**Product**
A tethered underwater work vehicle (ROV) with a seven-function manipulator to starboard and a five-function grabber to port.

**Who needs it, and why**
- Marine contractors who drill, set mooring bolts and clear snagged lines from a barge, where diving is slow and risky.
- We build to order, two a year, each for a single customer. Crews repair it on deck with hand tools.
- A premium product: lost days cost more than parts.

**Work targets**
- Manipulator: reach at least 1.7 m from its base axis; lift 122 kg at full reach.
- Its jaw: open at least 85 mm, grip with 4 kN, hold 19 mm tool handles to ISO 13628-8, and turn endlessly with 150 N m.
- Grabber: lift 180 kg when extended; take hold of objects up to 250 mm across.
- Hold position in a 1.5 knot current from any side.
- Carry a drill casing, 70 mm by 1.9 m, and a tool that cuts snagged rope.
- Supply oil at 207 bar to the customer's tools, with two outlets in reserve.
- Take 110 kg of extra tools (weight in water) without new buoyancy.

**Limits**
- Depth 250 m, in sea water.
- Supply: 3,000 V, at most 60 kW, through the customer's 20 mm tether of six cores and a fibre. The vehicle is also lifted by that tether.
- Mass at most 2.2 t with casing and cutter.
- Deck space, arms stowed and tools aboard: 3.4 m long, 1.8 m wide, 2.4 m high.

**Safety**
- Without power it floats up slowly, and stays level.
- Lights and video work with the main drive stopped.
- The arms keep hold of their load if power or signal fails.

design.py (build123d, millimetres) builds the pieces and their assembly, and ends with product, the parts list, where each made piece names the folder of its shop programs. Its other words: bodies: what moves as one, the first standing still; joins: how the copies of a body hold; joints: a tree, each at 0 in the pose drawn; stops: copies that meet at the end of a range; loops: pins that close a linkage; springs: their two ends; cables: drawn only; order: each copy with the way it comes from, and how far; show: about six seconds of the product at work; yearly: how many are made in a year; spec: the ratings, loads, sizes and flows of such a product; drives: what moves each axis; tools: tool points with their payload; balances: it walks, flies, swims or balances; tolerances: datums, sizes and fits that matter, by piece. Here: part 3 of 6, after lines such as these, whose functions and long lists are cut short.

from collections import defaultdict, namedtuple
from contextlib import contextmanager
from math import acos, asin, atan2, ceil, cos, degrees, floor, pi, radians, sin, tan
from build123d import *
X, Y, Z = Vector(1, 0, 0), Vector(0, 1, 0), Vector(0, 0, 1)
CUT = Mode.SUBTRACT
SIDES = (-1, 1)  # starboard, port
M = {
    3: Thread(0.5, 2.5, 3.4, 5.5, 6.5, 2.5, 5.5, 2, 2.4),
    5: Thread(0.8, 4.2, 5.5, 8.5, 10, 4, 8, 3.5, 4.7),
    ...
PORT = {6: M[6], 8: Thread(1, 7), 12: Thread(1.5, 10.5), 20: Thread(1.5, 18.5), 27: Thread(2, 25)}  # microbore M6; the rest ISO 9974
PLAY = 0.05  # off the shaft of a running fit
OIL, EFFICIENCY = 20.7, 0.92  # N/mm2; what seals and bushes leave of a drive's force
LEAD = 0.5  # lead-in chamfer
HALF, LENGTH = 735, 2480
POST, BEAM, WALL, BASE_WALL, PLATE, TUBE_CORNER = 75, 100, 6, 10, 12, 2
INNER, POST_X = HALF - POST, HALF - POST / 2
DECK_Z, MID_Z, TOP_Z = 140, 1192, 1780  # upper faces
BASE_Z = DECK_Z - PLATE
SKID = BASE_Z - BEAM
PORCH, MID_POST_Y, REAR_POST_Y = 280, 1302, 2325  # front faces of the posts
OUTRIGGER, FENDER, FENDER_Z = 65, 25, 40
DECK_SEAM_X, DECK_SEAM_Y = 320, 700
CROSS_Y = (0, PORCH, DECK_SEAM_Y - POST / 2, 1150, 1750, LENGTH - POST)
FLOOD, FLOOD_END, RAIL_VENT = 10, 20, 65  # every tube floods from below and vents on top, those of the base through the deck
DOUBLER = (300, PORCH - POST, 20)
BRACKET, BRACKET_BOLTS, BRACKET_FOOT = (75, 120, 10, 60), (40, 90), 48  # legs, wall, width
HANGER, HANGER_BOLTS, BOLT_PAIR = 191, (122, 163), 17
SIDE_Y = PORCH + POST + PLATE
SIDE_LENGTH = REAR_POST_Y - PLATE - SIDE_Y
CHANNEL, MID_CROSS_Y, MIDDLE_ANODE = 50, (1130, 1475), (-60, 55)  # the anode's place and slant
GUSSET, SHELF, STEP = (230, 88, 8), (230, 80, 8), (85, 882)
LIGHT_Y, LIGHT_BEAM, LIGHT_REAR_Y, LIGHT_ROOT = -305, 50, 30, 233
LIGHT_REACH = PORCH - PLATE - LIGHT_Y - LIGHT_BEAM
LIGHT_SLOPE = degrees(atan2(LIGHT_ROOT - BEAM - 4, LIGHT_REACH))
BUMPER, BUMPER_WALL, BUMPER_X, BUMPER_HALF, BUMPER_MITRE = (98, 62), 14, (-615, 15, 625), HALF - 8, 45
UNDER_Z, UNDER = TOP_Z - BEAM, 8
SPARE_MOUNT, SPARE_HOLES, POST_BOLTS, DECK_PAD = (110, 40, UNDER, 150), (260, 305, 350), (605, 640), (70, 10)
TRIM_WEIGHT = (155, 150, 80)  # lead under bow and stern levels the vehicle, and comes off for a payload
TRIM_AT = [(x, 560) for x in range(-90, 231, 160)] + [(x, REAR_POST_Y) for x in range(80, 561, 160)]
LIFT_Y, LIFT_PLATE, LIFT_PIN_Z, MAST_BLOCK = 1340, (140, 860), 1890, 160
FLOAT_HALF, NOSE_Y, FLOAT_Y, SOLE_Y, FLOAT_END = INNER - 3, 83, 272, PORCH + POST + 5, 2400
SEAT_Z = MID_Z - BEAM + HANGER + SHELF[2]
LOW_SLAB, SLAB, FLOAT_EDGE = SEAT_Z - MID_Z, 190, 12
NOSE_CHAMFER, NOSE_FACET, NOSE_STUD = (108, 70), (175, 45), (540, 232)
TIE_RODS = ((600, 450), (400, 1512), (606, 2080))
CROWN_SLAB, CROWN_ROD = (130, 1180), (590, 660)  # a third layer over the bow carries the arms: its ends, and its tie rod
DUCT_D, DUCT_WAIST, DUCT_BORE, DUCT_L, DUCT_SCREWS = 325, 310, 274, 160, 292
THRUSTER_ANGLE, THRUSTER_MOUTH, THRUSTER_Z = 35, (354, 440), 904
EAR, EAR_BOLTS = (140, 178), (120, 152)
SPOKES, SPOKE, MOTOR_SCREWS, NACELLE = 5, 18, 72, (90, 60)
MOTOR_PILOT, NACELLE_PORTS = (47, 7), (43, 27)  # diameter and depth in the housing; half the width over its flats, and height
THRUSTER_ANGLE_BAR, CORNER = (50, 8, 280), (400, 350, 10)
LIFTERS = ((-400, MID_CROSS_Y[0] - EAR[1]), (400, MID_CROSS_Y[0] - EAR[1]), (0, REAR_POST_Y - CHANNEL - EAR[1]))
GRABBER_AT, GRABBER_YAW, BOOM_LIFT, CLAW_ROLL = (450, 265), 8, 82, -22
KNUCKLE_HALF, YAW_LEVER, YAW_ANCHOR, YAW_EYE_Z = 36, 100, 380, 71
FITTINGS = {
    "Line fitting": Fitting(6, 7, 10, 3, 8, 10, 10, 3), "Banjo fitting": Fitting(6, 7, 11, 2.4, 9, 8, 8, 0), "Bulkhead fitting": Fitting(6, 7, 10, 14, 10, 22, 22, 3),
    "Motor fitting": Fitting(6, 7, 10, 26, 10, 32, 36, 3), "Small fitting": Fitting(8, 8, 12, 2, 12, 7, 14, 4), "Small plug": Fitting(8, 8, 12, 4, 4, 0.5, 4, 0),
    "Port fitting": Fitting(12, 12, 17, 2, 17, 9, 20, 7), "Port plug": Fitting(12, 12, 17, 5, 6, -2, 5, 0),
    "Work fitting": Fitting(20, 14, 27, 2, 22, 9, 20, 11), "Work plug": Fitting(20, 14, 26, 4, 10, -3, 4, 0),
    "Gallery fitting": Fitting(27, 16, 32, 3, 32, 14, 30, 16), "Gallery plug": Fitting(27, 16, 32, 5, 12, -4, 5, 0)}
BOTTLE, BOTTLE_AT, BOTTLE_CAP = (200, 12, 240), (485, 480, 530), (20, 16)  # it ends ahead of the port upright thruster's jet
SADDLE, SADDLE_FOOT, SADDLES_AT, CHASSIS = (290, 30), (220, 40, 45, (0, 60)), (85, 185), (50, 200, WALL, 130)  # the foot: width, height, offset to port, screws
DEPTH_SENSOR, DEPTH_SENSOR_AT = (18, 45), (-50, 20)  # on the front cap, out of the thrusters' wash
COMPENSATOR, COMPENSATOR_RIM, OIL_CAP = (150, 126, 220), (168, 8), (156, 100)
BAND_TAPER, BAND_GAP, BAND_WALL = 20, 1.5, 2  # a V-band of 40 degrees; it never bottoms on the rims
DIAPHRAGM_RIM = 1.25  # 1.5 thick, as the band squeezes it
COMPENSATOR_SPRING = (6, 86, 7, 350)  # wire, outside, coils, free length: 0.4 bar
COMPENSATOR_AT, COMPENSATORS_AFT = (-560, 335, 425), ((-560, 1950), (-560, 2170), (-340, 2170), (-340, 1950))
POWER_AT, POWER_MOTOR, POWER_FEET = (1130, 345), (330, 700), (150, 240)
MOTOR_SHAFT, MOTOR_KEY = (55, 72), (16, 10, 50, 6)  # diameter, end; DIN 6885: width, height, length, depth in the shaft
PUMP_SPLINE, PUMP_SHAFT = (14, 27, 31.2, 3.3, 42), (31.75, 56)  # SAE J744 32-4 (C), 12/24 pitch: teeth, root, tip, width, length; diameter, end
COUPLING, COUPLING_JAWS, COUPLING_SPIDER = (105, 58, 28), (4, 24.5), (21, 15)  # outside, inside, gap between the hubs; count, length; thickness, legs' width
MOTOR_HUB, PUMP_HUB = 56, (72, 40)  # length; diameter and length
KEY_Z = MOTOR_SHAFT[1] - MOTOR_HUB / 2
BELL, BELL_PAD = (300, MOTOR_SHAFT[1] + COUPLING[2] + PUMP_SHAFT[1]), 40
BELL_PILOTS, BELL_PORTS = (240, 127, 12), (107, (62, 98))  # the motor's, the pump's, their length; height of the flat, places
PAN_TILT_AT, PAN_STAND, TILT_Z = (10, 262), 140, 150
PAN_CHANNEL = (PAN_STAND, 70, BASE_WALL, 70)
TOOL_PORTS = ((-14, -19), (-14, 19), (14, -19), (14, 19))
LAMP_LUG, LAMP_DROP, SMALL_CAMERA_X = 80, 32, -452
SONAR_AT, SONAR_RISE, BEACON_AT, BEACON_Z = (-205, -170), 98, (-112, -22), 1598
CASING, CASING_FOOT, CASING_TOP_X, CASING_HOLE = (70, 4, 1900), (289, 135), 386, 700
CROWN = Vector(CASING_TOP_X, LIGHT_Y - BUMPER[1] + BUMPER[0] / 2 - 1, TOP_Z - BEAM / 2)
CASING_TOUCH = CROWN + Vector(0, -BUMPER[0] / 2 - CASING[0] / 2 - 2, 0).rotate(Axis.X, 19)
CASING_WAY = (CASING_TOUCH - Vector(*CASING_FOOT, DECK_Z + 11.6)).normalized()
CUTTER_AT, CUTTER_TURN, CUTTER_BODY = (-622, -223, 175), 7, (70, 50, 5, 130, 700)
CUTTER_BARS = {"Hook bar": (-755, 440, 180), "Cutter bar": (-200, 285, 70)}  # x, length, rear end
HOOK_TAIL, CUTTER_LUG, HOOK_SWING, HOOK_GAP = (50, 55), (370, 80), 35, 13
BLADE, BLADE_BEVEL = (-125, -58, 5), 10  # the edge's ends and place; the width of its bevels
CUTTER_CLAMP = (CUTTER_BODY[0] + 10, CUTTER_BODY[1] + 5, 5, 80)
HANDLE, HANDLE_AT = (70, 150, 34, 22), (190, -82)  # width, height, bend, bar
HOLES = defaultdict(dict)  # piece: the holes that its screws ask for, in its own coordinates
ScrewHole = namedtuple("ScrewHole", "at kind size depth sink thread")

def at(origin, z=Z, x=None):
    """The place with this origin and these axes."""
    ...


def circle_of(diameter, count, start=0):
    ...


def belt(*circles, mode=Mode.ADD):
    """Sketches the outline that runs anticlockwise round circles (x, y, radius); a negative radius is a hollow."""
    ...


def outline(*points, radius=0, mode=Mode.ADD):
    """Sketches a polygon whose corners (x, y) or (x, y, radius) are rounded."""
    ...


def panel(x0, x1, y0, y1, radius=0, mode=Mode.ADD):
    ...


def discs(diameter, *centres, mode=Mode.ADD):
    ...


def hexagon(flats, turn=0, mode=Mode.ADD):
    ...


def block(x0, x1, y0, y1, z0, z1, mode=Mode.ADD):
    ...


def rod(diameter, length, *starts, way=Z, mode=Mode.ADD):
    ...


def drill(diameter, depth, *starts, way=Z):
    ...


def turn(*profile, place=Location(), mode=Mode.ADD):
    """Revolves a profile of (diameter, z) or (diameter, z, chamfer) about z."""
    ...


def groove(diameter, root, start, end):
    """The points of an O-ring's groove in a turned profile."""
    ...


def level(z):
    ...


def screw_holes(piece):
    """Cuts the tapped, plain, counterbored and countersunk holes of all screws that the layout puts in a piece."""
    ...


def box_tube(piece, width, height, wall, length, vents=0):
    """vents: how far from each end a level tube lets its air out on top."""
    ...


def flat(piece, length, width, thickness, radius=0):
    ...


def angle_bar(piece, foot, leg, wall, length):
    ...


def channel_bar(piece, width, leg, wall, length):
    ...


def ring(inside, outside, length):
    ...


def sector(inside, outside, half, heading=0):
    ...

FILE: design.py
def bottle_cap(piece):
    d, bore, (thick, spigot) = BOTTLE[0], BOTTLE[0] - 2 * BOTTLE[1], BOTTLE_CAP
    with BuildPart() as cap:
        turn((0, -spigot), (bore - 0.1, -spigot, 1), (bore - 0.1, -10), (bore - 4.8, -10), (bore - 4.8, -6), (bore - 0.1, -6), (bore - 0.1, 0), (d, 0), (d, thick, 2), (0, thick))
        screw_holes(piece)
    return cap.part


def make_bottle_front_cap():
    with BuildPart() as cap:
        add(bottle_cap("Bottle front cap"))
        drill(8, sum(BOTTLE_CAP), (*DEPTH_SENSOR_AT, -BOTTLE_CAP[1]))  # for the depth sensor's lead
    return cap.part


def make_depth_sensor():  # its diaphragm lies open to the sea, and its plug inside the bottle
    with BuildPart() as sensor:
        add(cap_valve(*DEPTH_SENSOR))
        drill(8, 6, (0, 0, DEPTH_SENSOR[1]), way=-Z)
    return sensor.part


def make_bottle_rear_cap():
    return bottle_cap("Bottle rear cap")


def make_bottle_chassis():
    return angle_bar("Bottle chassis", *CHASSIS)


def module(piece, length, width, high):
    with BuildPart() as case:
        block(-length / 2 - 14, length / 2 + 14, -width / 2, width / 2, 0, 5)
        block(-length / 2, length / 2, -width / 2, width / 2, 0, high)
        screw_holes(piece)
    return case.part


def make_power_supply():
    return module("Power supply", 150, 100, 42)


def make_multiplexer():
    return module("Multiplexer", 110, 100, 45)

def make_bottle_saddle():
    high = BOTTLE_AT[2] - DECK_Z
    with BuildPart() as saddle:
        with BuildSketch():
            half, (foot, sill, offset, spots) = SADDLE[0] / 2, SADDLE_FOOT
            outline((offset - foot / 2, -high), (offset + foot / 2, -high), (half, -1), (-half, -1), (-half, -60), radius=4)
            Circle(BOTTLE[0] / 2, mode=CUT)
            panel(offset - 75, offset + 75, sill - high, -145, 20, CUT)
        extrude(amount=SADDLE[1])
        drill(16, 145, *((x, 0, SADDLE[1] / 2) for x in spots), way=-Y)  # the driver reaches the foot's screws through these
        screw_holes("Bottle saddle")
    return saddle.part


def make_bottle_strap():
    with BuildPart() as strap:
        with BuildSketch():
            half = SADDLE[0] / 2
            belt((-half, 1, 0), (half, 1, 0), (half, 25, 0), (half - 22, 35, -10), (0, 0, BOTTLE[0] / 2 + 14), (22 - half, 35, -10), (-half, 25, 0))
            Circle(BOTTLE[0] / 2, mode=CUT)
        extrude(amount=SADDLE[1])
        screw_holes("Bottle strap")
    return strap.part


def rim_back(diameter):
    """How far the tapered back of a compensator's rim lies from its face."""
    rim, lip = COMPENSATOR_RIM
    return lip + (rim - diameter) / 2 * tan(radians(BAND_TAPER))


def make_compensator_shell():
    (d, bore, high), (rim, lip) = COMPENSATOR, COMPENSATOR_RIM
    with BuildPart() as shell:
        turn((bore, 0, LEAD), (d, 0, LEAD), (d, high - rim_back(d)), (rim, high - lip), (rim, high), (bore, high, 1))
        drill(8, 14, *((0, -d / 2, z) for z in (50, 110, 160)), way=Y)  # the sea comes in here
        screw_holes("Compensator shell")
    return shell.part


def make_compensator_cap():
    (d, high), (rim, lip), bore = OIL_CAP, COMPENSATOR_RIM, COMPENSATOR[1]
    with BuildPart() as cap:
        turn((bore, 0, 1), (rim, 0), (rim, lip), (d, rim_back(d)), (d, high, 5), (0, high), (0, high - 18), (bore, high - 18))
        screw_holes("Compensator cap")
    return cap.part


def make_compensator_base():
    with BuildPart() as base:
        with BuildSketch():
            Circle(COMPENSATOR[0] / 2)
        extrude(amount=PLATE)
        screw_holes("Compensator base")
    return base.part


def make_compensator_piston():
    with BuildPart() as piston:
        turn((90, 0, 1), (COMPENSATOR[1] - 12, 0, 1), (COMPENSATOR[1] - 12, 60), (0, 60), (0, 50), (90, 50))
    return piston.part


def make_compensator_spring():
    return ring(COMPENSATOR_SPRING[1] - 2 * COMPENSATOR_SPRING[0], COMPENSATOR_SPRING[1], COMPENSATOR[2] - 10)


def make_diaphragm():
    bore = COMPENSATOR[1]
    with BuildPart() as diaphragm:
        turn((0, 0), (bore - 12, 0), (bore - 12, -35), (bore, -35), (bore, 0), (COMPENSATOR_RIM[0], 0), (COMPENSATOR_RIM[0], 1.5),
             (bore - 3, 1.5), (bore - 3, -33.5), (bore - 9, -33.5), (bore - 9, 1.5), (0, 1.5))
    return diaphragm.part


def make_band_clamp():
    """One half, with a lug at each end."""
    mouth, root = COMPENSATOR_RIM[0] - 8, COMPENSATOR_RIM[0] + 2 * BAND_GAP
    lower = [(root, -rim_back(root)), (mouth, -rim_back(mouth)), (mouth, -rim_back(mouth) - BAND_WALL), (root + 2 * BAND_WALL, -rim_back(root + 2 * BAND_WALL) - BAND_WALL)]
    with BuildPart() as clamp:
        turn(*lower, *((d, DIAPHRAGM_RIM - z) for d, z in reversed(lower)))
        split(bisect_by=Plane.XZ.offset(1))
        for side in SIDES:
            block(*sorted((side * root / 2, side * (root / 2 + 14))), -6, -1, -8, 8 + DIAPHRAGM_RIM)
        screw_holes("Band clamp")
    return clamp.part


def make_compensator_bracket():
    return flat("Compensator bracket", POST + 30, 370, UNDER, 5)


def make_compensator_shelf():
    with BuildPart() as shelf:
        with BuildSketch():
            reach = INNER + COMPENSATOR_AT[0] - UNDER
            belt((-reach, 35, 0), (-reach, -60, 0), (0, 0, 55))
        extrude(amount=-UNDER)
        screw_holes("Compensator shelf")
    return shelf.part


def make_hose_stud():
    with BuildPart() as stud:
        with BuildSketch():
            hexagon(19)
        extrude(amount=12)
        rod(12, 44, (0, 0, -14))
        drill(8, 44, (0, 0, -14))
    return stud.part


def cap_valve(diameter, high):
    with BuildPart() as body:
        with BuildSketch():
            hexagon(19)
        extrude(amount=10)
        turn((0, -12), (12, -12), (12, 0), (diameter, 0), (diameter, high, 2), (0, high))
    return body.part


def sealed_pilot(bore, shaft):
    """The points of a pilot with the groove for a 3 mm O-ring, from its root to the shaft."""
    d, length = bore - 2 * PLAY, BELL_PILOTS[2]
    return (d, 0), *groove(d, bore - 4.8, length / 2 - 2, length / 2 + 2), (d, length, 1), (shaft + PLAY, length)


def make_pump_motor():
    (d, length), high = POWER_MOTOR, POWER_AT[1] - DECK_Z
    with BuildPart() as motor:
        turn((0, -length), (d, -length, 25), (d, 0, 4), *sealed_pilot(BELL_PILOTS[0], MOTOR_SHAFT[0]), (MOTOR_SHAFT[0] + PLAY, -300), (0, -300))
        for z in SIDES:
            middle = z * POWER_FEET[1] - length / 2
            block(-POWER_FEET[0] - 25, POWER_FEET[0] + 25, -high, 20 - high, middle - 35, middle + 35)
            block(-90, 90, -high, -120, middle - 35, middle + 35)
        rod(70, 40, (0, d / 2 - 10, 90 - length), way=Y)
        screw_holes("Pump motor")
    return motor.part


def make_pump_motor_shaft():
    (d, end), (width, high, length, deep) = MOTOR_SHAFT, MOTOR_KEY
    with BuildPart() as shaft:
        turn((0, -299.9), (d, -299.9), (d, end, 1), (0, end))
        with BuildSketch(Plane.XZ.offset(deep - d / 2)):
            with Locations((0, KEY_Z)):
                SlotOverall(length, width, rotation=90)
        extrude(amount=-high, mode=CUT)
    return shaft.part


def make_motor_key():
    width, high, length, _ = MOTOR_KEY
    with BuildPart() as key:
        with BuildSketch():
            SlotOverall(length, width)
        extrude(amount=high)
    return key.part


def make_bell_housing():  # SAE C two-bolt pad: pilot 127, bolts 181 apart; sealed at both pilots and full of oil
    (d, length), (motor, pump, deep), (flat_y, ports) = BELL, BELL_PILOTS, BELL_PORTS
    with BuildPart() as bell:
        turn((motor, 0, 1.5), (d, 0, LEAD), (d, 16, LEAD), (254, 16), (254, 24), (220, 44), (220, length, LEAD), (pump, length, 1.5), (pump, length - BELL_PAD),
             (186, length - BELL_PAD), (186, 42), (motor, deep + 2))
        block(-d / 2, d / 2, flat_y, d, ports[0] - 18, ports[1] + 18, CUT)
        screw_holes("Bell housing")
    return bell.part


def spider_legs(width, mode=Mode.ADD):
    with PolarLocations(COUPLING[0] / 2, 2 * COUPLING_JAWS[0], 90 / COUPLING_JAWS[0]):
        Rectangle(COUPLING[0] - 20, width, mode=mode)


def coupling_jaws(start):
    """Every other gap between the spider's legs."""
    jaw = sector(COUPLING[1], COUPLING[0] - 1, 90 / COUPLING_JAWS[0])
    with BuildSketch() as jaws:
        with PolarLocations(0, COUPLING_JAWS[0], start):
            add(jaw)
        spider_legs(COUPLING_SPIDER[1], CUT)
    return jaws.sketch


def pump_spline(play=0):  # its involute flanks are drawn straight
    teeth, root, tip, width, _ = PUMP_SPLINE
    with BuildSketch() as spline:
        discs(root + 4 * play)
        with PolarLocations(tip / 4 + play, teeth, 90):
            Rectangle(tip / 2 + 2 * play, width + play)
    return spline.sketch


def make_motor_hub():
    d, (width, high, _, deep) = MOTOR_SHAFT[0], MOTOR_KEY
    with BuildPart() as hub:
        turn((d, -MOTOR_HUB, 1), (COUPLING[0], -MOTOR_HUB, 1), (COUPLING[0], 0), (d, 0))
        block(-width / 2 - 0.02, width / 2 + 0.02, 0, d / 2 + high - deep + 0.3, -MOTOR_HUB, 0, CUT)
        extrude(coupling_jaws(0), COUPLING_JAWS[1], Z)
        screw_holes("Motor hub")
    return hub.part


def make_pump_hub():
    d, length = PUMP_HUB
    with BuildPart() as hub:
        turn((0, -length), (d, -length, 1), (d, -12), (COUPLING[0], -12, 1), (COUPLING[0], 0), (0, 0))
        extrude(pump_spline(PLAY), length, -Z, mode=CUT)
        extrude(coupling_jaws(180 / COUPLING_JAWS[0]), COUPLING_JAWS[1], Z)
        screw_holes("Pump hub")
    return hub.part


def make_coupling_spider():
    with BuildPart() as spider:
        with BuildSketch():
            discs(COUPLING[1] - 1)
            spider_legs(COUPLING_SPIDER[1])
            discs(COUPLING[0] - 1, mode=Mode.INTERSECT)
            discs(34, mode=CUT)
        extrude(amount=COUPLING_SPIDER[0] / 2, both=True)
        rod(6, COUPLING[2], *lifted(circle_of(80, 2 * COUPLING_JAWS[0], 90 / COUPLING_JAWS[0]), -COUPLING[2] / 2))  # pips keep it midway between the hubs
    return spider.part


def make_pump():
    with BuildPart() as pump:
        turn((PUMP_SHAFT[0] + PLAY, -70), (130, -70), (130, -20), (215, -20), (215, 0), *sealed_pilot(BELL_PILOTS[1], PUMP_SHAFT[0]))
        with BuildSketch(level(-70)):
            RectangleRounded(150, 190, 40)
        extrude(amount=-190)
        rod(50, 30, (0, 95, -220), (0, 95, -130), way=Y)
        screw_holes("Pump")
    return pump.part


def make_pump_shaft():
    d, end = PUMP_SHAFT
    with BuildPart() as shaft:
        rod(d, 69.9 + end - PUMP_SPLINE[4], (0, 0, -69.9))
        extrude(pump_spline(), end, Z)
    return shaft.part


def footed_tank(piece, length, width, high):
    with BuildPart() as tank:
        with BuildSketch():
            RectangleRounded(length + 70, width, 10)
        extrude(amount=10)
        with BuildSketch():
            RectangleRounded(length, width, 25)
        extrude(amount=high)
        fillet(tank.edges().group_by(Axis.Z)[-1], 10)
        screw_holes(piece)
    return tank.part


def make_transformer():
    return footed_tank("Transformer", 270, 260, 330)


def make_reservoir():
    with BuildPart() as tank:
        turn((0, -170), (150, -170), (230, -150), (244, -150), (244, -130), (230, -130), (230, 210), (244, 210), (244, 230), (0, 230), place=at((0, 0, 128), Y))
        block(-150, 150, -120, 120, 0, 10)
        block(-50, 50, -120, 120, 0, 30)
        screw_holes("Reservoir")
    return tank.part


def make_oil_filter():
    with BuildPart() as housing:
        block(-65, 65, -42, 42, 0, 10)
        turn((0, 10), (84, 10), (84, 90), (76, 90), (76, 230), (64, 245), (64, 265, 3), (0, 265))
        screw_holes("Oil filter")
    return housing.part


def make_tool_valve():
    with BuildPart() as valve_block:
        block(-28, 28, -32, 32, 0, 40)
        for x, y in TOOL_PORTS:
            with BuildSketch(level(40)):
                with Locations((x, y)):
                    hexagon(22)
            extrude(amount=12)
            turn((0, 52), (16, 52), (16, 62), (24, 62), (24, 92, 2), (14, 92), (14, 105), (0, 105), place=Pos(x, y))
        screw_holes("Tool valve")
    return valve_block.part


def make_trim_weight():
    with BuildPart() as weight:
        with BuildSketch():
            RectangleRounded(*TRIM_WEIGHT[:2], 12)
        extrude(amount=TRIM_WEIGHT[2])
        screw_holes("Trim weight")
    return weight.part


def make_anode():
    with BuildPart() as anode:
        with BuildSketch():
            SlotOverall(76, 40)
        extrude(amount=18)
        fillet(anode.edges().group_by(Axis.Z)[-1], 5)
        screw_holes("Anode")
    return anode.part


def make_tether_grip():
    with BuildPart() as grip:
        block(-POST / 2, POST / 2, -40, 40, -40, 70)
        turn((0, 70), (POST, 70), (POST, 130), (44, 260), (0, 260))
        screw_holes("Tether grip")
    return grip.part


# ---------------------------------------------------------------- pieces: instruments


def make_lamp():
    """The body; its lug is on top, with the bracket's face at x = -10."""
    with BuildPart() as lamp:
        turn((0, -45), (96, -45, 8), (96, 28), (0, 28))
        block(-10, 10, 40, LAMP_LUG + 12, -14, 14)
        rod(20, 22, (0, -15, -45), way=-Z)
        screw_holes("Lamp")
    return lamp.part


def make_lamp_bezel():
    with BuildPart() as bezel:
        turn((0, 28), (90, 28), (90, 52), (78, 60), (70, 86, 2), (54, 86), (54, 80), (20, 55), (0, 55))
    return bezel.part


def port_glass(diameter, start):
    with BuildPart() as glass:
        with BuildSketch(Plane.XZ):
            outline((0, start), (diameter / 2, start), (diameter / 2, start + 10, 6), (0, start + 10))
        revolve(axis=Axis.Z)
    return glass.part


def make_small_camera():
    with BuildPart() as camera:
        turn((0, -50), (56, -50, 4), (56, -14), (60, -14), (60, 28), (56, 28), (56, 62), (60, 62), (60, 92, 2), (44, 92), (44, 86), (0, 86))
        block(-10, 10, 24, LAMP_LUG + 12, -12, 12)
        screw_holes("Small camera")
    return camera.part


def make_main_camera():
    with BuildPart() as camera:
        turn((0, 0), (88, 0, 5), (88, 25), (91, 25), (91, 37), (88, 37), (88, 185), (91, 185), (91, 197), (88, 197), (88, 222), (100, 226), (100, 250, 2),
             (88, 250), (76, 240), (56, 240), (56, 234), (0, 234))
        block(-20, 20, 36, 54, 20, 200)
        rod(22, 25, way=-Z)
        screw_holes("Main camera")
    return camera.part


def make_pilot_camera():
    with BuildPart() as camera:
        turn((0, -70), (70, -70, 4), (70, 60), (84, 62), (84, 105, 2), (64, 105), (56, 96), (56, 90), (0, 90))
        block(25, 46, -18, 18, -40, 40)
        block(38, 46, -52, 52, -10, 10)
        screw_holes("Pilot camera")
    return camera.part


def make_sonar_rotator():
    with BuildPart() as rotator:
        turn((36.05, 0), (116, 0), (116, -14), (108, -14), (108, -140), (100, -140), (100, -200), (94, -200), (94, -216), (0, -216), (0, -90), (36.05, -90))
        screw_holes("Sonar rotator")
    return rotator.part


def make_rotator_bladder():
    with BuildPart() as bladder:
        turn((0, -216), (56, -216), (56, -246, 3), (0, -246))
    return bladder.part


def hose_clip(diameter):
    with BuildPart() as clip:
        turn((diameter, -6), (diameter + 1.6, -6), (diameter + 1.6, 6), (diameter, 6))
        rod(10, 26, (diameter / 2 + 5.4, -13, 0), way=Y)
    return clip.part


def make_sonar_shaft():
    with BuildPart() as shaft:
        turn((0, -89.9), (36, -89.9), (36, SONAR_RISE), (0, SONAR_RISE))
        screw_holes("Sonar shaft")
    return shaft.part


def make_sonar_head():
    with BuildPart() as head:
        with BuildSketch():
            RectangleRounded(92, 92, 8)
        extrude(amount=48)
        rod(80, 8, (0, 0, 48))
        screw_holes("Sonar head")
    return head.part


def make_beacon():
    with BuildPart() as beacon:
        turn((0, 0), (56, 0, 3), (56, 30), (76, 30), (76, 322), (0, 322))
        block(-16, 16, 30, LIGHT_REAR_Y - UNDER - BEACON_AT[1], 195, 262)
        screw_holes("Beacon")
    return beacon.part


def make_beacon_head():
    with BuildPart() as head:
        rod(68, 56)
        fillet(head.edges().group_by(Axis.Z)[-1], 8)
    return head.part


def make_pan_stand():
    return channel_bar("Pan stand", *PAN_CHANNEL)


def make_pan_base():
    with BuildPart() as base:
        turn((0, 0), (66, 0), (66, 25), (76, 25), (76, 95, 3), (30.05, 95), (30.05, 40), (0, 40))
        screw_holes("Pan base")
    return base.part


def make_pan_head():
    with BuildPart() as head:
        turn((0, 40.1), (30, 40.1), (30, 95.2), (60, 95.2), (60, 125), (0, 125))
        turn((0, -45), (56, -45), (80, -35), (80, 45, 3), (0, 45), place=at((0, 0, TILT_Z), -X))
        drill(30.05, 50, (-45, 0, TILT_Z), way=X)
        screw_holes("Pan head")
    return head.part


def make_tilt_shaft():
    with BuildPart() as shaft:
        turn((0, -4.9), (30, -4.9), (30, 45.2), (60, 45.2), (60, 50), (104, 50), (104, 62), (0, 62))
        screw_holes("Tilt shaft")
    return shaft.part


def make_tilt_plate():
    with BuildPart() as plate:
        with BuildSketch():
            belt((0, 0, 54), (25, 72, 14))
        extrude(amount=WALL)
        screw_holes("Tilt plate")
    return plate.part


# ---------------------------------------------------------------- pieces: what it carries


def make_drill_casing():
    d, wall, length = CASING
    with BuildPart() as casing:
        add(ring(d - 2 * wall, d, length))
        drill(10, d / 2, (0, -d / 2, CASING_HOLE), way=Y)
    return casing.part


def make_casing_tie():
    """Two cable ties, linked: one round the casing, one round bumper and beam. The origin is the middle of the bumper's crown."""
    crown = BUMPER[0] / 2 - 1
    back = BUMPER[1] - crown + LIGHT_BEAM
    with BuildPart() as tie:
        with BuildSketch(Plane.YZ):
            for grow, mode in ((2.2, Mode.ADD), (0.2, CUT)):
                belt((0, 1, crown + grow), (0, -1, crown + grow), (back - LIGHT_BEAM, -BEAM / 2, grow), (back, -BEAM / 2, grow), (back, BEAM / 2, grow),
                     (back - LIGHT_BEAM, BEAM / 2, grow), mode=mode)
        extrude(amount=6, both=True)
        d = CASING[0]
        turn((d, -6), (d + 4, -6), (d + 4, 6), (d, 6), place=at(CASING_TOUCH - CROWN, CASING_WAY))
        with Locations(at(CASING_TOUCH - CROWN, CASING_WAY, Y.cross(CASING_WAY))):
            block(-110, 0, -d / 2 - 2.5, -d / 2 - 0.5, -6, 6)  # its free end
    return tie.part


def make_cutter_body():
    width, high, wall, start, end = CUTTER_BODY
    return box_tube("Cutter body", width, high, wall, end - start)


def make_cutter_anvil():
    """The hooks draw the wire over the blade that stands in their mouth."""
    start, (tip, root, edge) = CUTTER_BODY[3], BLADE
    with BuildPart() as anvil:
        with BuildSketch():
            belt((0, 0, 35), (-48, edge + 10, -10), (tip, edge, 0), (-100, -35, 20), (-15, -95, -40), (40, -185, 24), (75, -150, 35), (150, -75, -38), (start, -30, 0), (start, 35, 0))
            discs(25, mode=CUT)
        extrude(amount=PLATE / 2, both=True)
        with BuildSketch(Plane.YZ.offset(root)):
            for side in SIDES:
                outline((edge, side * 0.2), (edge, side * PLATE / 2), (edge - BLADE_BEVEL, side * PLATE / 2))
        extrude(amount=root - tip, dir=-X, mode=CUT)
    return anvil.part


def make_cutter_lug():
    x, y = CUTTER_LUG
    with BuildPart() as lug:
        with BuildSketch():
            belt((x - 22, CUTTER_BODY[0] / 2, 0), (x + 100, CUTTER_BODY[0] / 2, 0), (x, y, 22))
            discs(20, CUTTER_LUG, mode=CUT)
        extrude(amount=PLATE)
        screw_holes("Cutter lug")
    return lug.part


def make_hook_sleeve():
    return ring(20.5, 25 - PLAY, HOOK_GAP)


def make_cutter_hook():
    with BuildPart() as hook:
        with BuildSketch():
            belt((5, -20, 48), (50, 55, 26), (-150, 25, 92), (-195, -85, 14), (-150, -90, 10), (-105, -12, -48))
        extrude(amount=PLATE)
        screw_holes("Cutter hook")
    return hook.part


def make_cutter_grip():
    with BuildPart() as grip:
        with BuildSketch():
            outline((0, -35), (135, -35), (175, -80), (345, -80, 30), (345, 80, 30), (160, 80), (125, 35), (0, 35), radius=10)
            outline((175, -30), (195, -55), (320, -55), (320, -15), (295, 0), (320, 15), (320, 55), (175, 55), radius=8, mode=CUT)
        extrude(amount=PLATE)
    return grip.part


def make_cutter_handle():
    with BuildPart() as handle:
        with BuildLine(Plane.YZ) as path:
            FilletPolyline((-HANDLE[0] / 2, 0), (-HANDLE[0] / 2, HANDLE[1]), (HANDLE[0] / 2, HANDLE[1]), (HANDLE[0] / 2, 0), radius=HANDLE[2])
        with BuildSketch(Plane((0, -HANDLE[0] / 2, 0))):
            Circle(HANDLE[3] / 2)
        sweep(path=path.line)
    return handle.part


def make_handle_foot():
    return flat("Handle foot", 60, 170, PLATE, 10)


def make_cutter_clamp():
    return angle_bar("Cutter clamp", *CUTTER_CLAMP)


def make_cutter_bar():
    return flat("Cutter bar", 50, CUTTER_BARS["Cutter bar"][1], 10, 3)


def make_hook_bar():
    return flat("Hook bar", 50, CUTTER_BARS["Hook bar"][1], 10, 3)


# ---------------------------------------------------------------- pieces: standard parts


def screw(kind, size, length):
    thread = M[size]
    with BuildPart() as fastener:
        if kind == "Countersunk screw":
            turn((0, -length), (size, -length), (size, -0.62 * size), (2.24 * size, 0), (0, 0))
        elif kind == "Cap screw":
            turn((0, -length), (size, -length), (size, 0), (thread.head, 0), (thread.head, size, size / 10), (0, size))
        else:
            turn((0, -length), (size, -length), (size, 0), (0, 0))
        with BuildSketch(level(size if kind == "Cap screw" else 0)):
            hexagon(thread.flats if kind == "Bolt" else thread.key if kind == "Cap screw" else size / 2)
        if kind == "Bolt":
            extrude(amount=thread.high)
        else:
            extrude(amount=-0.45 * size, mode=CUT)
    return fastener.part


def lock_nut(size):
    with BuildPart() as nut:
        with BuildSketch():
            hexagon(M[size].flats)
        extrude(amount=M[size].nut)
        rod(0.9 * M[size].flats, M[size].nut + 0.3 * size)
        drill(size, 2 * size)
    return nut.part


def dowel(diameter, length):
    with BuildPart() as pin:
        turn((0, 0), (diameter, 0, LEAD), (diameter, length, LEAD), (0, length))
    return pin.part


def stud(size, length):
    with BuildPart() as bar:
        rod(size, length, way=-Z)
    return bar.part


def o_ring(bore, cord):
    with BuildPart() as seal:
        Torus((bore + cord) / 2, cord / 2)
    return seal.part


def make_circlip():
    with BuildPart() as clip:
        with BuildSketch():
            Circle(33)
            Circle(28.5, mode=CUT)
            panel(0, 40, -3, 3, mode=CUT)
        extrude(amount=2)
    return clip.part


THRUSTER_LIP_D = 25  # shaft diameter
THRUSTER_LIP_OD = 40  # outer diameter, of the housing's bore
THRUSTER_LIP_W = 7  # width
THRUSTER_LIP_DUST = 1  # dust lips: 0 for type A, 1 for type AS


def make_thruster_lip_seal():
    r, h, w = THRUSTER_LIP_D / 2, (THRUSTER_LIP_OD - THRUSTER_LIP_D) / 2, THRUSTER_LIP_W  # h is the room between shaft and housing
    ring = [(0.93, 0), (1, 0.1), (1, 0.9), (0.93, 1), (0.76, 1), (0.72, 0.95), (0.72, 0.28)]
    # the lip touches the shaft at 0.72 of the width: steep (45 deg) on the oil side, shallow (25 deg) on the air side
    lip = [(0.3, 0.28), (0.25, 0.42), (0.3, 0.56), (0.3, 0.76), (0.36, 0.8), (0.36, 0.88), (0.3, 0.95), (0.23, 0.95), (0, 0.72), (0.205, 0.28), (0.22, 0)]
    with BuildPart() as seal:
        with BuildSketch(Plane.XZ):
            with BuildLine():
                Polyline(*[(r + a * h, b * w) for a, b in ring], *[(r + a * w, b * w) for a, b in lip], close=True)
            make_face()
            with Locations((r + 0.34 * w, 0.66 * w)):
                Circle(0.07 * w)  # the garter spring, in its groove, a little to the air side of the edge
            if THRUSTER_LIP_DUST:
                with BuildLine():
                    Polyline(*[(r + a * w, b * w) for a, b in [(0.25, 0.02), (0.25, 0.2), (0, 0.1), (0, 0.04)]], close=True)
                make_face()
        revolve(axis=Axis.Z)
    return seal.part


WRIST_BEARING_D = 60  # bore
WRIST_BEARING_OD = 78  # outer diameter
WRIST_BEARING_B = 10  # width
WRIST_BEARING_PITCH = 69.0  # balls' circle
WRIST_BEARING_BALL = 4.5  # ball diameter, about
WRIST_BEARING_N = 28  # balls, about
WRIST_BEARING_LIP = 73.3  # outer ring's inner diameter at the top, where angular contact leaves the shoulder off


def wrist_bearing_helper(bore, outer, lip):  # a ring with the balls' groove; lip is the diameter next to the balls at the top
    with BuildPart() as ring:
        with BuildSketch(Plane.XZ):
            with Locations(((bore + outer) / 4, WRIST_BEARING_B / 2)):
                Rectangle((outer - bore) / 2, WRIST_BEARING_B)
            chamfer(vertices(), WRIST_BEARING_B * 0.04)
            with Locations((WRIST_BEARING_PITCH / 2, WRIST_BEARING_B / 2)):
                Circle(WRIST_BEARING_BALL * 0.52, mode=Mode.SUBTRACT)
                Rectangle(lip - WRIST_BEARING_PITCH, WRIST_BEARING_B / 2, align=(Align.CENTER, Align.MIN), mode=Mode.SUBTRACT)
        revolve(axis=Axis.Z)
    return ring.part


def make_wrist_bearing_outer_ring():
    return wrist_bearing_helper(WRIST_BEARING_PITCH + WRIST_BEARING_BALL * 0.6, WRIST_BEARING_OD, WRIST_BEARING_LIP)


def make_wrist_bearing_inner_ring():
    return wrist_bearing_helper(WRIST_BEARING_D, WRIST_BEARING_PITCH - WRIST_BEARING_BALL * 0.6, WRIST_BEARING_PITCH + WRIST_BEARING_BALL * 0.6)


def make_wrist_bearing_balls():
    with BuildPart() as balls:
        with BuildSketch(Plane.XZ):  # the cage, open towards the bottom
            with Locations((WRIST_BEARING_PITCH / 2, WRIST_BEARING_B / 2 + WRIST_BEARING_BALL * 0.2)):
                Rectangle(WRIST_BEARING_BALL * 0.35, WRIST_BEARING_BALL * 0.8)
        revolve(axis=Axis.Z)
        with Locations((0, 0, WRIST_BEARING_B / 2)):
            with PolarLocations(WRIST_BEARING_PITCH / 2, WRIST_BEARING_N):
                Sphere(WRIST_BEARING_BALL / 2)
    return balls.part


# ---------------------------------------------------------------- layout: means

PLACES, BODIES = defaultdict(list), defaultdict(list)
ORDER, JOINS, JOINTS, DRIVES, STOPS, LOOPS, TOOLS, SPRINGS = [], [], [], [], [], [], [], []
NOW = {"body": "frame", "frame": Location(), "steps": ORDER}
FLIP, HALF_TURN, UPRIGHT = Rot(180, 0, 0), Rot(0, 0, 180), Rot(90, 0, 0)
CAP_SCREW, SUNK_SCREW, SEALING_SCREW, BOLT = "Cap screw", "Countersunk screw", "Sealing screw", "Bolt"

UNSTOW = dict.fromkeys(("wrist pitch", "wrist yaw", "jaw"), {"elbow": 70}) | dict.fromkeys(("boom extension", "claw"), {"grabber yaw": 10, "grabber shoulder": -60})


def point(frame, spot=(0, 0, 0)):
    return [round(v, 4) for v in (frame * Pos(Vector(spot))).position]


def heading(frame, way=Z):
    return [round(v, 7) for v in ((frame * Pos(Vector(way))).position - frame.position).normalized()]


@contextmanager
def on(frame=None, body=None, steps=None):
    """Places and ways are given in this frame, and what is put belongs to this body."""
    before = dict(NOW)
    NOW.update({key: value for key, value in (("frame", frame), ("body", body), ("steps", steps)) if value is not None})
    yield
    NOW.update(before)


def within(place):
    return on(NOW["frame"] * place)


def step(names, way, travel, then=None):
    """Seen from its place outward, it goes so far that way, and then perhaps by a second move."""
    way_in = {"from": heading(NOW["frame"], way), "travel": travel}
    if then is not None:
        way_in = {"path": [[round(v * far, 4) for v in heading(NOW["frame"], move)] for move, far in ((way, travel), (then, then.length))]}
    NOW["steps"].append({"put": names, **(way_in if NOW["steps"] else {})})


@contextmanager
def group(name, way=Z, travel=400):
    """What is put inside is built on the bench, and then comes as one from that way."""
    steps = []
    with on(steps=steps):
        yield
    name = f"{name} {sum(other.get('group', '').rpartition(' ')[0] == name for other in ORDER) + 1}"
    ORDER.append({"group": name, "steps": steps})
    step(["@" + name], way, travel)


def place_copy(piece, place, body=None):
    PLACES[piece].append(NOW["frame"] * place)
    name = f"{piece}-{len(PLACES[piece])}"
    BODIES[body or NOW["body"]].append(name)
    return name


def put(piece, place=Location(), way=Z, travel=200, body=None, then=None, **joins):
    """One copy and its step; way may be a word such as "wound". weld=, press= and so on name what it is joined to."""
    name = place_copy(piece, place, body)
    if isinstance(way, str):
        NOW["steps"].append({"put": [name], "in_place": way})
    else:
        step([name], way, travel, then)
    for how, others in joins.items():
        JOINS.extend([name, other, how] for other in ([others] if isinstance(others, str) else others))
    return name


def put_all(way, *parts, travel=200, then=None):
    """Several copies (piece, place, body) in one step."""
    names = [place_copy(*part) for part in parts]
    step(names, way, travel, then)
    return names


def ask_hole(copy, place, kind, size, depth, sink=0, series=M):
    piece, _, number = copy.rpartition("-")
    own = PLACES[piece][int(number) - 1].inverse() * NOW["frame"] * place
    HOLES[piece][tuple(round(v, 1) for v in point(own) + heading(own))] = ScrewHole(own, kind, size, depth, sink, series[size])


def screws(kind, size, length, spots, way, through, into=None, sink=0, then=None, reach=2):
    """Screws from that way through (copy, thickness), ...: into a tapped copy, or else into lock nuts. No copy: the hole is there already."""
    places, grip = [at(spot, way) for spot in spots], 0
    for copy, thickness in through:
        for place in places if copy else ():
            ask_hole(copy, place * Pos(0, 0, -grip), "countersunk" if kind in (SUNK_SCREW, SEALING_SCREW) and not grip else "plain", size, thickness, 0 if grip else sink)
        grip += thickness
    put_all(way, *((f"{kind} M{size}x{length}", place * Pos(0, 0, -sink)) for place in places), travel=length + sink + 2, then=then)
    if into:
        for place in places:
            ask_hole(into, place * Pos(0, 0, -grip), "tapped", size, round(length + sink - grip + 1.5 * M[size].pitch + 0.6))
    else:
        put_all(-Vector(way), *((f"Lock nut M{size}", place * Pos(0, 0, -grip) * FLIP) for place in places), travel=length + sink - grip + reach)


def screw_in(piece, size, depth, spots, way, into, wall=0):
    """Screws fittings into ports, through a wall if there is one."""
    places = [at(spot, way) for spot in spots]
    for place in places:
        ask_hole(into, place, "tapped", size, depth, series=PORT)
    return put_all(way, *((piece, place) for place in places), travel=depth + wall + 2)


def fit(piece, spots, way, into, wall=0):
    size, stem = FITTINGS[piece][:2]
    screw_in(piece, size, round(stem + 1.5 * PORT[size].pitch + 0.6), spots, way, into, wall)


def ratings(peak):
    return round(EFFICIENCY * peak, -1), round(peak, -1)


def vane_torque(vane):
    return OIL * vane.length * (vane.bore**2 - vane.hub**2) / 8000


def joint(name, kind, parent, frame, span=None, axis=Z):
    """The body of the same name moves on parent."""
    JOINTS.append({"name": name, "type": kind, "on": parent, "moves": name, "at": point(frame), "axis": heading(frame, axis)})
    if span:
        JOINTS[-1]["range"] = [round(end, 3) for end in span]
    if name in UNSTOW:
        JOINTS[-1]["after"] = UNSTOW[name]


def drive(name, by, rated, peak, speed, brake=True):
    # No joint has a friction brake: locking valves, or a worm, hold it
    DRIVES.append({"joint": name, "by": by, "rated": rated, "peak": peak, "speed": speed, "brake": brake})


def stops(name, *ends):
    STOPS.extend({"joint": name, "at": round(value, 3), "between": pair} for value, pair in ends)


def loop(first, second, frame, **more):
    LOOPS.append({"between": [first, second], "at": point(frame), "axis": heading(frame), **more})


def lifted(spots, z):
    return [(x, y, z) for x, y in spots]


def along_x(x, y, z):
    return at((x, y, z), X, Y)


def along_y(x, y, z):
    return at((x, y, z), Y, -X)


# ---------------------------------------------------------------- layout: frame


def deck_at(x, y):
    return "Aft deck-1" if y > DECK_SEAM_Y else "Grabber deck-1" if x > DECK_SEAM_X else "Porch deck-1"

def lay_base():
    z = BASE_Z - BEAM / 2
    rails = {-1: put("Base rail", along_y(-POST_X, 0, z))}
    kinds = ("Porch member", "Post member", "Seam member", *["Cross member"] * 3)
    members = [put(kind, along_x(-INNER, y + POST / 2, z), X, weld=rails[-1]) for kind, y in zip(kinds, CROSS_Y)]
    rails[1] = put("Base rail", along_y(POST_X, 0, z), X, weld=members)
    outrigger = put("Outrigger", along_y(-HALF - OUTRIGGER / 2, 0, z), -X, weld=rails[-1])
    bearers = {x: put(piece, along_y(x, PORCH + POST, z), weld=members[1:3]) for piece, x in (("Grabber bearer", GRABBER_AT[0]), ("Anchor bearer", GRABBER_AT[0] - YAW_LEVER))}
    for piece, x in (("Manipulator doubler", DOUBLER[0] / 2 - INNER), ("Grabber doubler", GRABBER_AT[0])):
        put(piece, Pos(x, (POST + PORCH) / 2, BASE_Z - DOUBLER[2]), weld=members[:2])
    for piece, corner in (("Porch deck", (0, 0)), ("Grabber deck", (DECK_SEAM_X, 0)), ("Aft deck", (0, DECK_SEAM_Y))):
        put(piece, Pos(*corner, BASE_Z))
    rows = [(members[0], [(x, POST / 2) for x in (-420, -100, 110, 265, 375, 490, 605)]), (members[1], [(x, PORCH + POST / 2) for x in (-300, 200, 630)]),
            ("Grabber doubler-1", [(375, 105), (570, 105)]), (outrigger, [(-HALF - OUTRIGGER / 2, y) for y in (50, 230)]),
            (rails[1], [(POST_X, 35), (POST_X, 140)])]
    rows += [(rails[side], [(side * POST_X, y) for y in (650, 760, 1150, 1600, 2100)]) for side in SIDES]
    rows += [(member, [(x, y + 18) for x in (-240, 240)]) for member, y in zip(members[2:], CROSS_Y[2:])]
    for member, spots in rows:
        for deck in sorted({deck_at(*spot) for spot in spots}):
            screws(SUNK_SCREW, 8, 20, lifted([spot for spot in spots if deck_at(*spot) == deck], DECK_Z), Z, [(deck, PLATE)], member)
    vents = [(member, side * (INNER - FLOOD_END), y + (18 if y <= PORCH else POST - 18)) for member, y in zip(members, CROSS_Y) for side in SIDES]
    vents += [(rails[side], side * POST_X, y) for side in SIDES for y in (RAIL_VENT, LENGTH - RAIL_VENT)]
    vents += [(outrigger, -HALF - OUTRIGGER / 2, PORCH - FLOOD_END), *((bearer, x, (PORCH + DECK_SEAM_Y) / 2) for x, bearer in bearers.items())]
    for tube, x, y in vents:
        ask_hole(deck_at(x, y), Pos(x, y, DECK_Z), "plain", FLOOD, PLATE)
        ask_hole(tube, Pos(x, y, BASE_Z), "plain", FLOOD, BASE_WALL)
    for spot in TRIM_AT:
        with within(Pos(*spot, BASE_Z) * FLIP):
            screws(BOLT, 10, 90, [(0, side * 45, TRIM_WEIGHT[2]) for side in SIDES], Z, [(put("Trim weight"), TRIM_WEIGHT[2])], deck_at(*spot))

    def fend(piece, place, spots, thickness, into):
        with within(place):
            screws(CAP_SCREW, 10, 25, [(x, 0, thickness) for x in spots], Z, [(put(piece), thickness)], into, thickness - 14)

    z = FENDER_Z + BEAM / 2
    for side in SIDES:
        fend("Skid", at((side * POST_X, LENGTH / 2, SKID), -Z, Y), (-1000, 0, 1000), SKID, rails[side])
        fend("Side fender", at((side * HALF, (LENGTH + PORCH) / 2, z), X * side, Y), (-1000, 0, 1000), FENDER, rails[side])
    for x, side, into in ((HALF, 1, rails[1]), (-HALF - OUTRIGGER, -1, outrigger)):
        fend("Porch fender", at((x, PORCH / 2, z), X * side, Y), (-60, 60), FENDER, into)
    fend("Front fender", at((-OUTRIGGER / 2, 0, z), -Y, X), (-600, -190, 230, 625), FENDER, members[0])
    fend("Stern fender", at((0, LENGTH, z), Y, X), (-600, 0, 600), FENDER, members[-1])
    return rails


def post_foot(post, x, y, z, up, into, deck=None, faces=SIDES):
    """Angle brackets on a post's front and rear faces, bolted through it."""
    brackets = []
    for face in faces:
        place = at((x, y + POST / 2 + face * POST / 2, z), X * face * up, Y * face)
        if post == "Corner post-2" and face < 0:
            with group("cheeked bracket", Y * face):
                brackets.append(put("Post bracket", place))
                put("Bracket cheek", place * Pos(0, 0, BRACKET[3] / 2), -X, weld=brackets[-1])
        else:
            brackets.append(put("Post bracket", place, Y * face, 30))
        layers = [(brackets[-1], BRACKET[2]), (deck, PLATE) if deck else (into, BEAM)]
        screws(BOLT, 10, 35 if deck else 130, [point(place, (BRACKET_FOOT, BRACKET[2], 0))], Z * up, layers, deck and into)
    layers = [(brackets[0], BRACKET[2]), (post, POST), (brackets[-1], BRACKET[2])][2 - len(faces):]
    front = y - BRACKET[2] * (len(faces) - 1)
    screws(BOLT, 10, 90 + 10 * len(faces), [(x, front, z + up * v) for v in BRACKET_BOLTS], -Y, layers)


def hanger_bolts(side, y, z, up):
    return [(side * POST_X + pair * BOLT_PAIR, y, z + up * v) for pair in SIDES for v in HANGER_BOLTS]


def side_beam(side, top, up, weld=()):
    """A side beam with the hanger plates that bolt it to the posts; they reach up or down from it."""
    beam = put("Side beam", along_y(side * POST_X, SIDE_Y, top - BEAM / 2), X * side, weld=weld)
    z = top - BEAM / 2 + up * (HANGER - BEAM) / 2
    return beam, *(put("Hanger plate", at((side * POST_X, y, z), way, (Z * up).cross(way)), way, weld=beam) for y, way in ((SIDE_Y, -Y), (SIDE_Y + SIDE_LENGTH, Y)))


def lay_middle_frame(rails):
    posts = {}
    for y in (PORCH, REAR_POST_Y):
        for side in SIDES:
            posts[side, y] = put("Corner post", at((side * POST_X, y + POST / 2, DECK_Z), Z, -X))
            post_foot(posts[side, y], side * POST_X, y, DECK_Z, 1, rails[side], deck_at(side * POST_X, y), (1,) if (side, y) == (-1, PORCH) else SIDES)
    put("Post step", Pos(INNER - STEP[0] / 2, PORCH + POST / 2, STEP[1]), -X, weld=posts[1, PORCH])
    screws(BOLT, 8, 16, [(HALF - 18, PORCH, z) for z in POST_BOLTS], -Y, [], posts[1, PORCH])  # for a tool's bracket
    middles = {side: put("Middle post", Pos(side * POST_X, MID_POST_Y + POST / 2, DECK_Z)) for side in SIDES}
    for side in SIDES:
        post_foot(middles[side], side * POST_X, MID_POST_Y, DECK_Z, 1, rails[side], "Aft deck-1")
    z = MID_Z - BEAM / 2
    with group("middle frame", travel=1100):
        sides = {-1: side_beam(-1, MID_Z, 1)}
        crosses = [put("Cross beam", along_x(-INNER, y + POST / 2, z), X, weld=sides[-1][0]) for y in MID_CROSS_Y]
        channels = [put("Middle channel", at((-INNER, y, z), X, x), X, weld=sides[-1][0]) for y, x in ((PORCH + POST + CHANNEL, Z), (REAR_POST_Y - CHANNEL, -Z))]
        sides[1] = side_beam(1, MID_Z, 1, crosses + channels)
        lift = put("Lift beam", along_y(0, MID_CROSS_Y[0] + POST, z), weld=crosses)
        plates = {(side, end): put("Corner plate", at((side * 700, LIFT_Y + end * 955, MID_Z - BEAM - CORNER[2] / 2), Z * side * end, -X * side), -Z,
                                   weld=[sides[side][0], channels[end > 0]]) for end in SIDES for side in SIDES}
        for (side, end), plate in plates.items():
            way = Vector(-side * sin(radians(THRUSTER_ANGLE)), end * cos(radians(THRUSTER_ANGLE)))
            mouth = Vector(side * THRUSTER_MOUTH[0], LIFT_Y + end * (LIFT_Y - THRUSTER_MOUTH[1]), THRUSTER_Z)
            lay_thruster(f"{('starboard', 'port')[side > 0]} {('bow', 'stern')[end > 0]} propeller", at(mouth - way * DUCT_L, way, Z.cross(way)), side * end, plate)
    for side in SIDES:
        with group("float seat", -Y):
            gusset = put("Float gusset", at((side * HALF, PORCH - GUSSET[2] / 2, SEAT_Z - SHELF[2]), Y * side, -X * side))
            put("Float shelf", at((side * HALF, PORCH, SEAT_Z - SHELF[2] / 2), Z * side, -X * side), weld=gusset)
        screws(BOLT, 10, 110, hanger_bolts(side, PORCH - GUSSET[2], MID_Z - BEAM, 1), -Y, [(gusset, GUSSET[2]), (posts[side, PORCH], POST), (sides[side][1], PLATE)])
        screws(BOLT, 10, 100, hanger_bolts(side, REAR_POST_Y + POST, MID_Z - BEAM, 1), Y, [(posts[side, REAR_POST_Y], POST), (sides[side][2], PLATE)])
        post_foot(middles[side], side * POST_X, MID_POST_Y, MID_Z - BEAM, -1, sides[side][0])
        for channel, y, way in ((channels[0], PORCH + POST + CHANNEL - BASE_WALL, -Y), (channels[1], REAR_POST_Y - CHANNEL + BASE_WALL, Y)):
            with within(at((side * 322, y, z), way, X)):
                screws(CAP_SCREW, 6, 20, [(-15, 0, 18), (15, 0, 18)], Z, [(put("Anode"), 18)], channel, 6)
    with within(at((MIDDLE_ANODE[0], PORCH + POST + CHANNEL - BASE_WALL, z), -Y, X) * Rot(0, 0, MIDDLE_ANODE[1])):
        screws(CAP_SCREW, 6, 20, [(-15, 0, 18), (15, 0, 18)], Z, [(put("Anode"), 18)], channels[0], 6)
    for name, spot, hand, into in zip(("starboard", "port", "stern"), LIFTERS, (1, -1, 1), (crosses[0], crosses[0], channels[1])):
        lay_thruster(f"{name} heave propeller", Pos(*spot, MID_Z - PLATE), hand, into)
    cheeks = [put("Lift plate", along_x(x, LIFT_Y, MID_Z - BEAM), way, 30) for x, way in ((POST / 2, X), (-POST / 2 - PLATE, -X))]
    screws(BOLT, 20, 130, [(POST / 2 + PLATE, LIFT_Y + side * 35, z) for side in SIDES], X, [(cheeks[0], PLATE), (lift, POST), (cheeks[1], PLATE)])
    return posts, plates, crosses, cheeks


THRUSTERS = []


def lay_thruster(name, frame, hand, mount):
    THRUSTERS.append(frame)
    with on(frame):
        bracket = put("Thruster bracket", at((0, EAR[1], -PLATE), -X, -Z), -Y, 30)
        screws(BOLT, 10, 20, [(side * 70, EAR[1] - THRUSTER_ANGLE_BAR[1], -44) for side in SIDES], -Y, [(bracket, THRUSTER_ANGLE_BAR[1])], mount, then=Z * -120)
        with group("thruster", -Y, 60):
            housing = put("Thruster housing")
            with group("propeller shaft", -Z):
                shaft = put("Propeller shaft", body=name)
                for z, way in ((MOTOR_PILOT[1] + 0.1, -Z), (36.1, Z)):
                    rings = put_all(way, ("Thruster bearing inner", Pos(0, 0, z), name), ("Thruster bearing outer", Pos(0, 0, z)))
                    JOINS.extend(([rings[0], shaft, "press"], [rings[1], housing, "press"]))
            put("Thruster seal", Pos(0, 0, NACELLE[1] - 1) * FLIP, press=housing)
            spider = put("Thruster spider", way=-Z)
            with group("thruster motor", -Z, 60):
                motor = put_all(-Z, ("Thruster motor", Pos(0, 0, -PLATE)), ("Thruster motor shaft", Pos(0, 0, -PLATE), name))
                put("Pilot O ring", Pos(0, 0, 3))
            for side in SIDES:
                fit("Small fitting", [(side * NACELLE_PORTS[0], 0, NACELLE_PORTS[1])], X * side, housing)
            screws(CAP_SCREW, 8, 50, lifted(circle_of(MOTOR_SCREWS, 4, 45), -PLATE - 14), -Z, [(motor[0], 14), (spider, PLATE)], housing)
            put("Propeller key", at((0, 6.5, 91), Y, Z), Y, body=name)
            put("Right propeller" if hand > 0 else "Left propeller", Pos(0, 0, 66), body=name)
            with on(body=name):
                put("Propeller washer", Pos(0, 0, 128))
                screws(BOLT, 8, 30, [(0, 0, 130)], Z, [(None, 15)], shaft)
            duct = put("Thruster duct")
            screws(CAP_SCREW, 6, 30, lifted(circle_of(DUCT_SCREWS, SPOKES, 270), -PLATE), -Z, [(spider, PLATE)], duct)
        screws(BOLT, 10, 35, [(side * EAR_BOLTS[0], EAR_BOLTS[1], 0) for side in SIDES], Z, [(spider, PLATE), (bracket, THRUSTER_ANGLE_BAR[1])], reach=100)
    joint(name, "hinge", "frame", frame)
    drive(name, motor, 55, 62, 9000, False)  # 19 cc at 207 bar


def slab_at(side, z):
    return Pos(0, 0, z) if side > 0 else Pos(0, 0, z + SLAB) * Rot(0, 180, 0)


def lay_tie_rod(piece, x, y, top, anchor, thickness, z):
    with within(Pos(x, y, 0)):
        ask_hole(anchor, Pos(0, 0, z), "plain", 16, thickness)
        put("Float washer", Pos(0, 0, top))
        put(piece, Pos(0, 0, top + 30), travel=900)
        put("Lock nut M16", Pos(0, 0, top + WALL), travel=30)
        put("Lock nut M16", Pos(0, 0, z - thickness) * FLIP, -Z, 45)


def lay_float(plates, crosses):
    soles = {1: put("Port float sole", Pos(0, 0, MID_Z), travel=1000), -1: put("Starboard float sole", Pos(0, 0, MID_Z), travel=1000)}
    put("Notch liner", along_y(0, SOLE_Y, MID_Z), -Y, 100, glue=soles.values())
    slabs = []
    for side in SIDES:
        below = soles[side]
        for z in (SEAT_Z, SEAT_Z + SLAB):
            below = put("Float slab", slab_at(side, z), travel=1000, glue=below)
            slabs.append(below)
    for side in SIDES:
        for (x, y), anchor in zip(TIE_RODS, ((plates[side, -1], CORNER[2], MID_Z - BEAM), (crosses[1], BEAM, MID_Z), (plates[side, 1], CORNER[2], MID_Z - BEAM))):
            lay_tie_rod("Tie rod", side * x, y, SEAT_Z + 2 * SLAB, *anchor)
    return slabs


def lay_float_crown(slabs, plates):
    for side, below in zip(SIDES, slabs[1::2]):
        put("Float crown", slab_at(side, SEAT_Z + 2 * SLAB), travel=400, glue=below)
        lay_tie_rod("Crown rod", side * CROWN_ROD[0], CROWN_ROD[1], SEAT_Z + 3 * SLAB, plates[side, -1], CORNER[2], MID_Z - BEAM)


def lay_float_nose(slabs):
    nose = put("Float nose", at((0, FLOAT_Y, SEAT_Z), -Y, X), -Y, 700, glue=slabs)
    for side in SIDES:
        put("Nose stud", Pos(side * NOSE_STUD[0], NOSE_STUD[1], SEAT_Z + 70), -Z, 90, glue=nose)
    put_all(-Z, *(("Lock nut M12", Pos(side * NOSE_STUD[0], NOSE_STUD[1], SEAT_Z - SHELF[2]) * FLIP) for side in SIDES), travel=45)


def lay_lamp(place, way, body="Lamp"):
    """A lamp or the small camera, complete with its glass."""
    parts = [(body, place), ("Lamp bezel", place), ("Lamp ring", place * Pos(0, 0, 28)), ("Lamp glass", place)]
    if body == "Lamp":
        return put_all(way, *parts, travel=40)[0]
    camera = put_all(way, (body, place), ("Small camera glass", place), travel=40)[0]
    put("Camera clip", place * Pos(0, 0, 21), heading(place), clamp=camera)
    return camera


def lay_light_frame(posts, cheeks):
    z, back = TOP_Z - BEAM / 2, LIGHT_Y + LIGHT_BEAM
    with group("top frame"):
        sides = {-1: side_beam(-1, TOP_Z, -1)}
        tie = put("Stern tie", along_x(-INNER, REAR_POST_Y - POST, z), X, weld=sides[-1][0])
        stays = [put("Mast tie", along_x(-INNER, LIFT_Y + side * (MAST_BLOCK + POST) / 2, z), X, weld=sides[-1][0]) for side in SIDES]
        sides[1] = side_beam(1, TOP_Z, -1, [tie, *stays])
        mast = put("Mast block", along_y(0, LIFT_Y - MAST_BLOCK / 2, z), weld=stays)
        for side in SIDES:
            put("Tether grommet", at((0, LIFT_Y, z + side * BEAM / 2), Z * side), Z * side, press=mast)
    screws(BOLT, 20, 130, [(POST / 2 + PLATE, LIFT_Y + side * 35, z) for side in SIDES], X, [(cheeks[0], PLATE), (mast, POST), (cheeks[1], PLATE)])
    grip = put("Tether grip", Pos(0, LIFT_Y, LIFT_PIN_Z))
    screws(BOLT, 20, 130, [(POST / 2 + PLATE, LIFT_Y, LIFT_PIN_Z)], X, [(cheeks[0], PLATE), (grip, POST), (cheeks[1], PLATE)])
    with group("light frame", -Y):
        beam = put("Light beam", along_x(-HALF, LIGHT_Y + LIGHT_BEAM / 2, z))
        webs = {side: put("Light arm web", along_x(side * (HALF - WALL / 2) - WALL / 2, back, TOP_Z), Y, weld=beam) for side in SIDES}
        tie = put("Light tie", along_x(WALL - HALF, LIGHT_REAR_Y + LIGHT_BEAM / 2, z), weld=webs.values())
        roots = {}
        for side in SIDES:
            put("Light arm top", at((side * POST_X, back + LIGHT_REACH / 2, TOP_Z), Z, Y), weld=[webs[side], tie])
            slope = Pos(side * (POST_X - WALL / 2), back, UNDER_Z) * Rot(-LIGHT_SLOPE, 0, 0)
            put("Light arm brace", slope * at((0, LIGHT_REACH / cos(radians(LIGHT_SLOPE)) / 2 - 0.7, 0), Z, Y), -Z, weld=webs[side])
            roots[side] = put("Light arm root", at((side * POST_X, PORCH, TOP_Z - LIGHT_ROOT / 2), -Y, X), Y, weld=webs[side])
    for side in SIDES:
        screws(BOLT, 10, 120, hanger_bolts(side, PORCH - PLATE, TOP_Z, -1), -Y, [(roots[side], PLATE), (posts[side, PORCH], POST), (sides[side][1], PLATE)],
               then=X * -side * 150)
        screws(BOLT, 10, 100, hanger_bolts(side, REAR_POST_Y + POST, TOP_Z, -1), Y, [(posts[side, REAR_POST_Y], POST), (sides[side][2], PLATE)])
        with within(at((side * HALF, SIDE_Y + 60, UNDER_Z + 15), X * side, Y * side)):
            screws(BOLT, 12, 110, [(0, 18, PLATE), (0, 56, PLATE)], Z, [(put("Lashing eye"), PLATE), (sides[side][0], POST)])
    return beam, tie
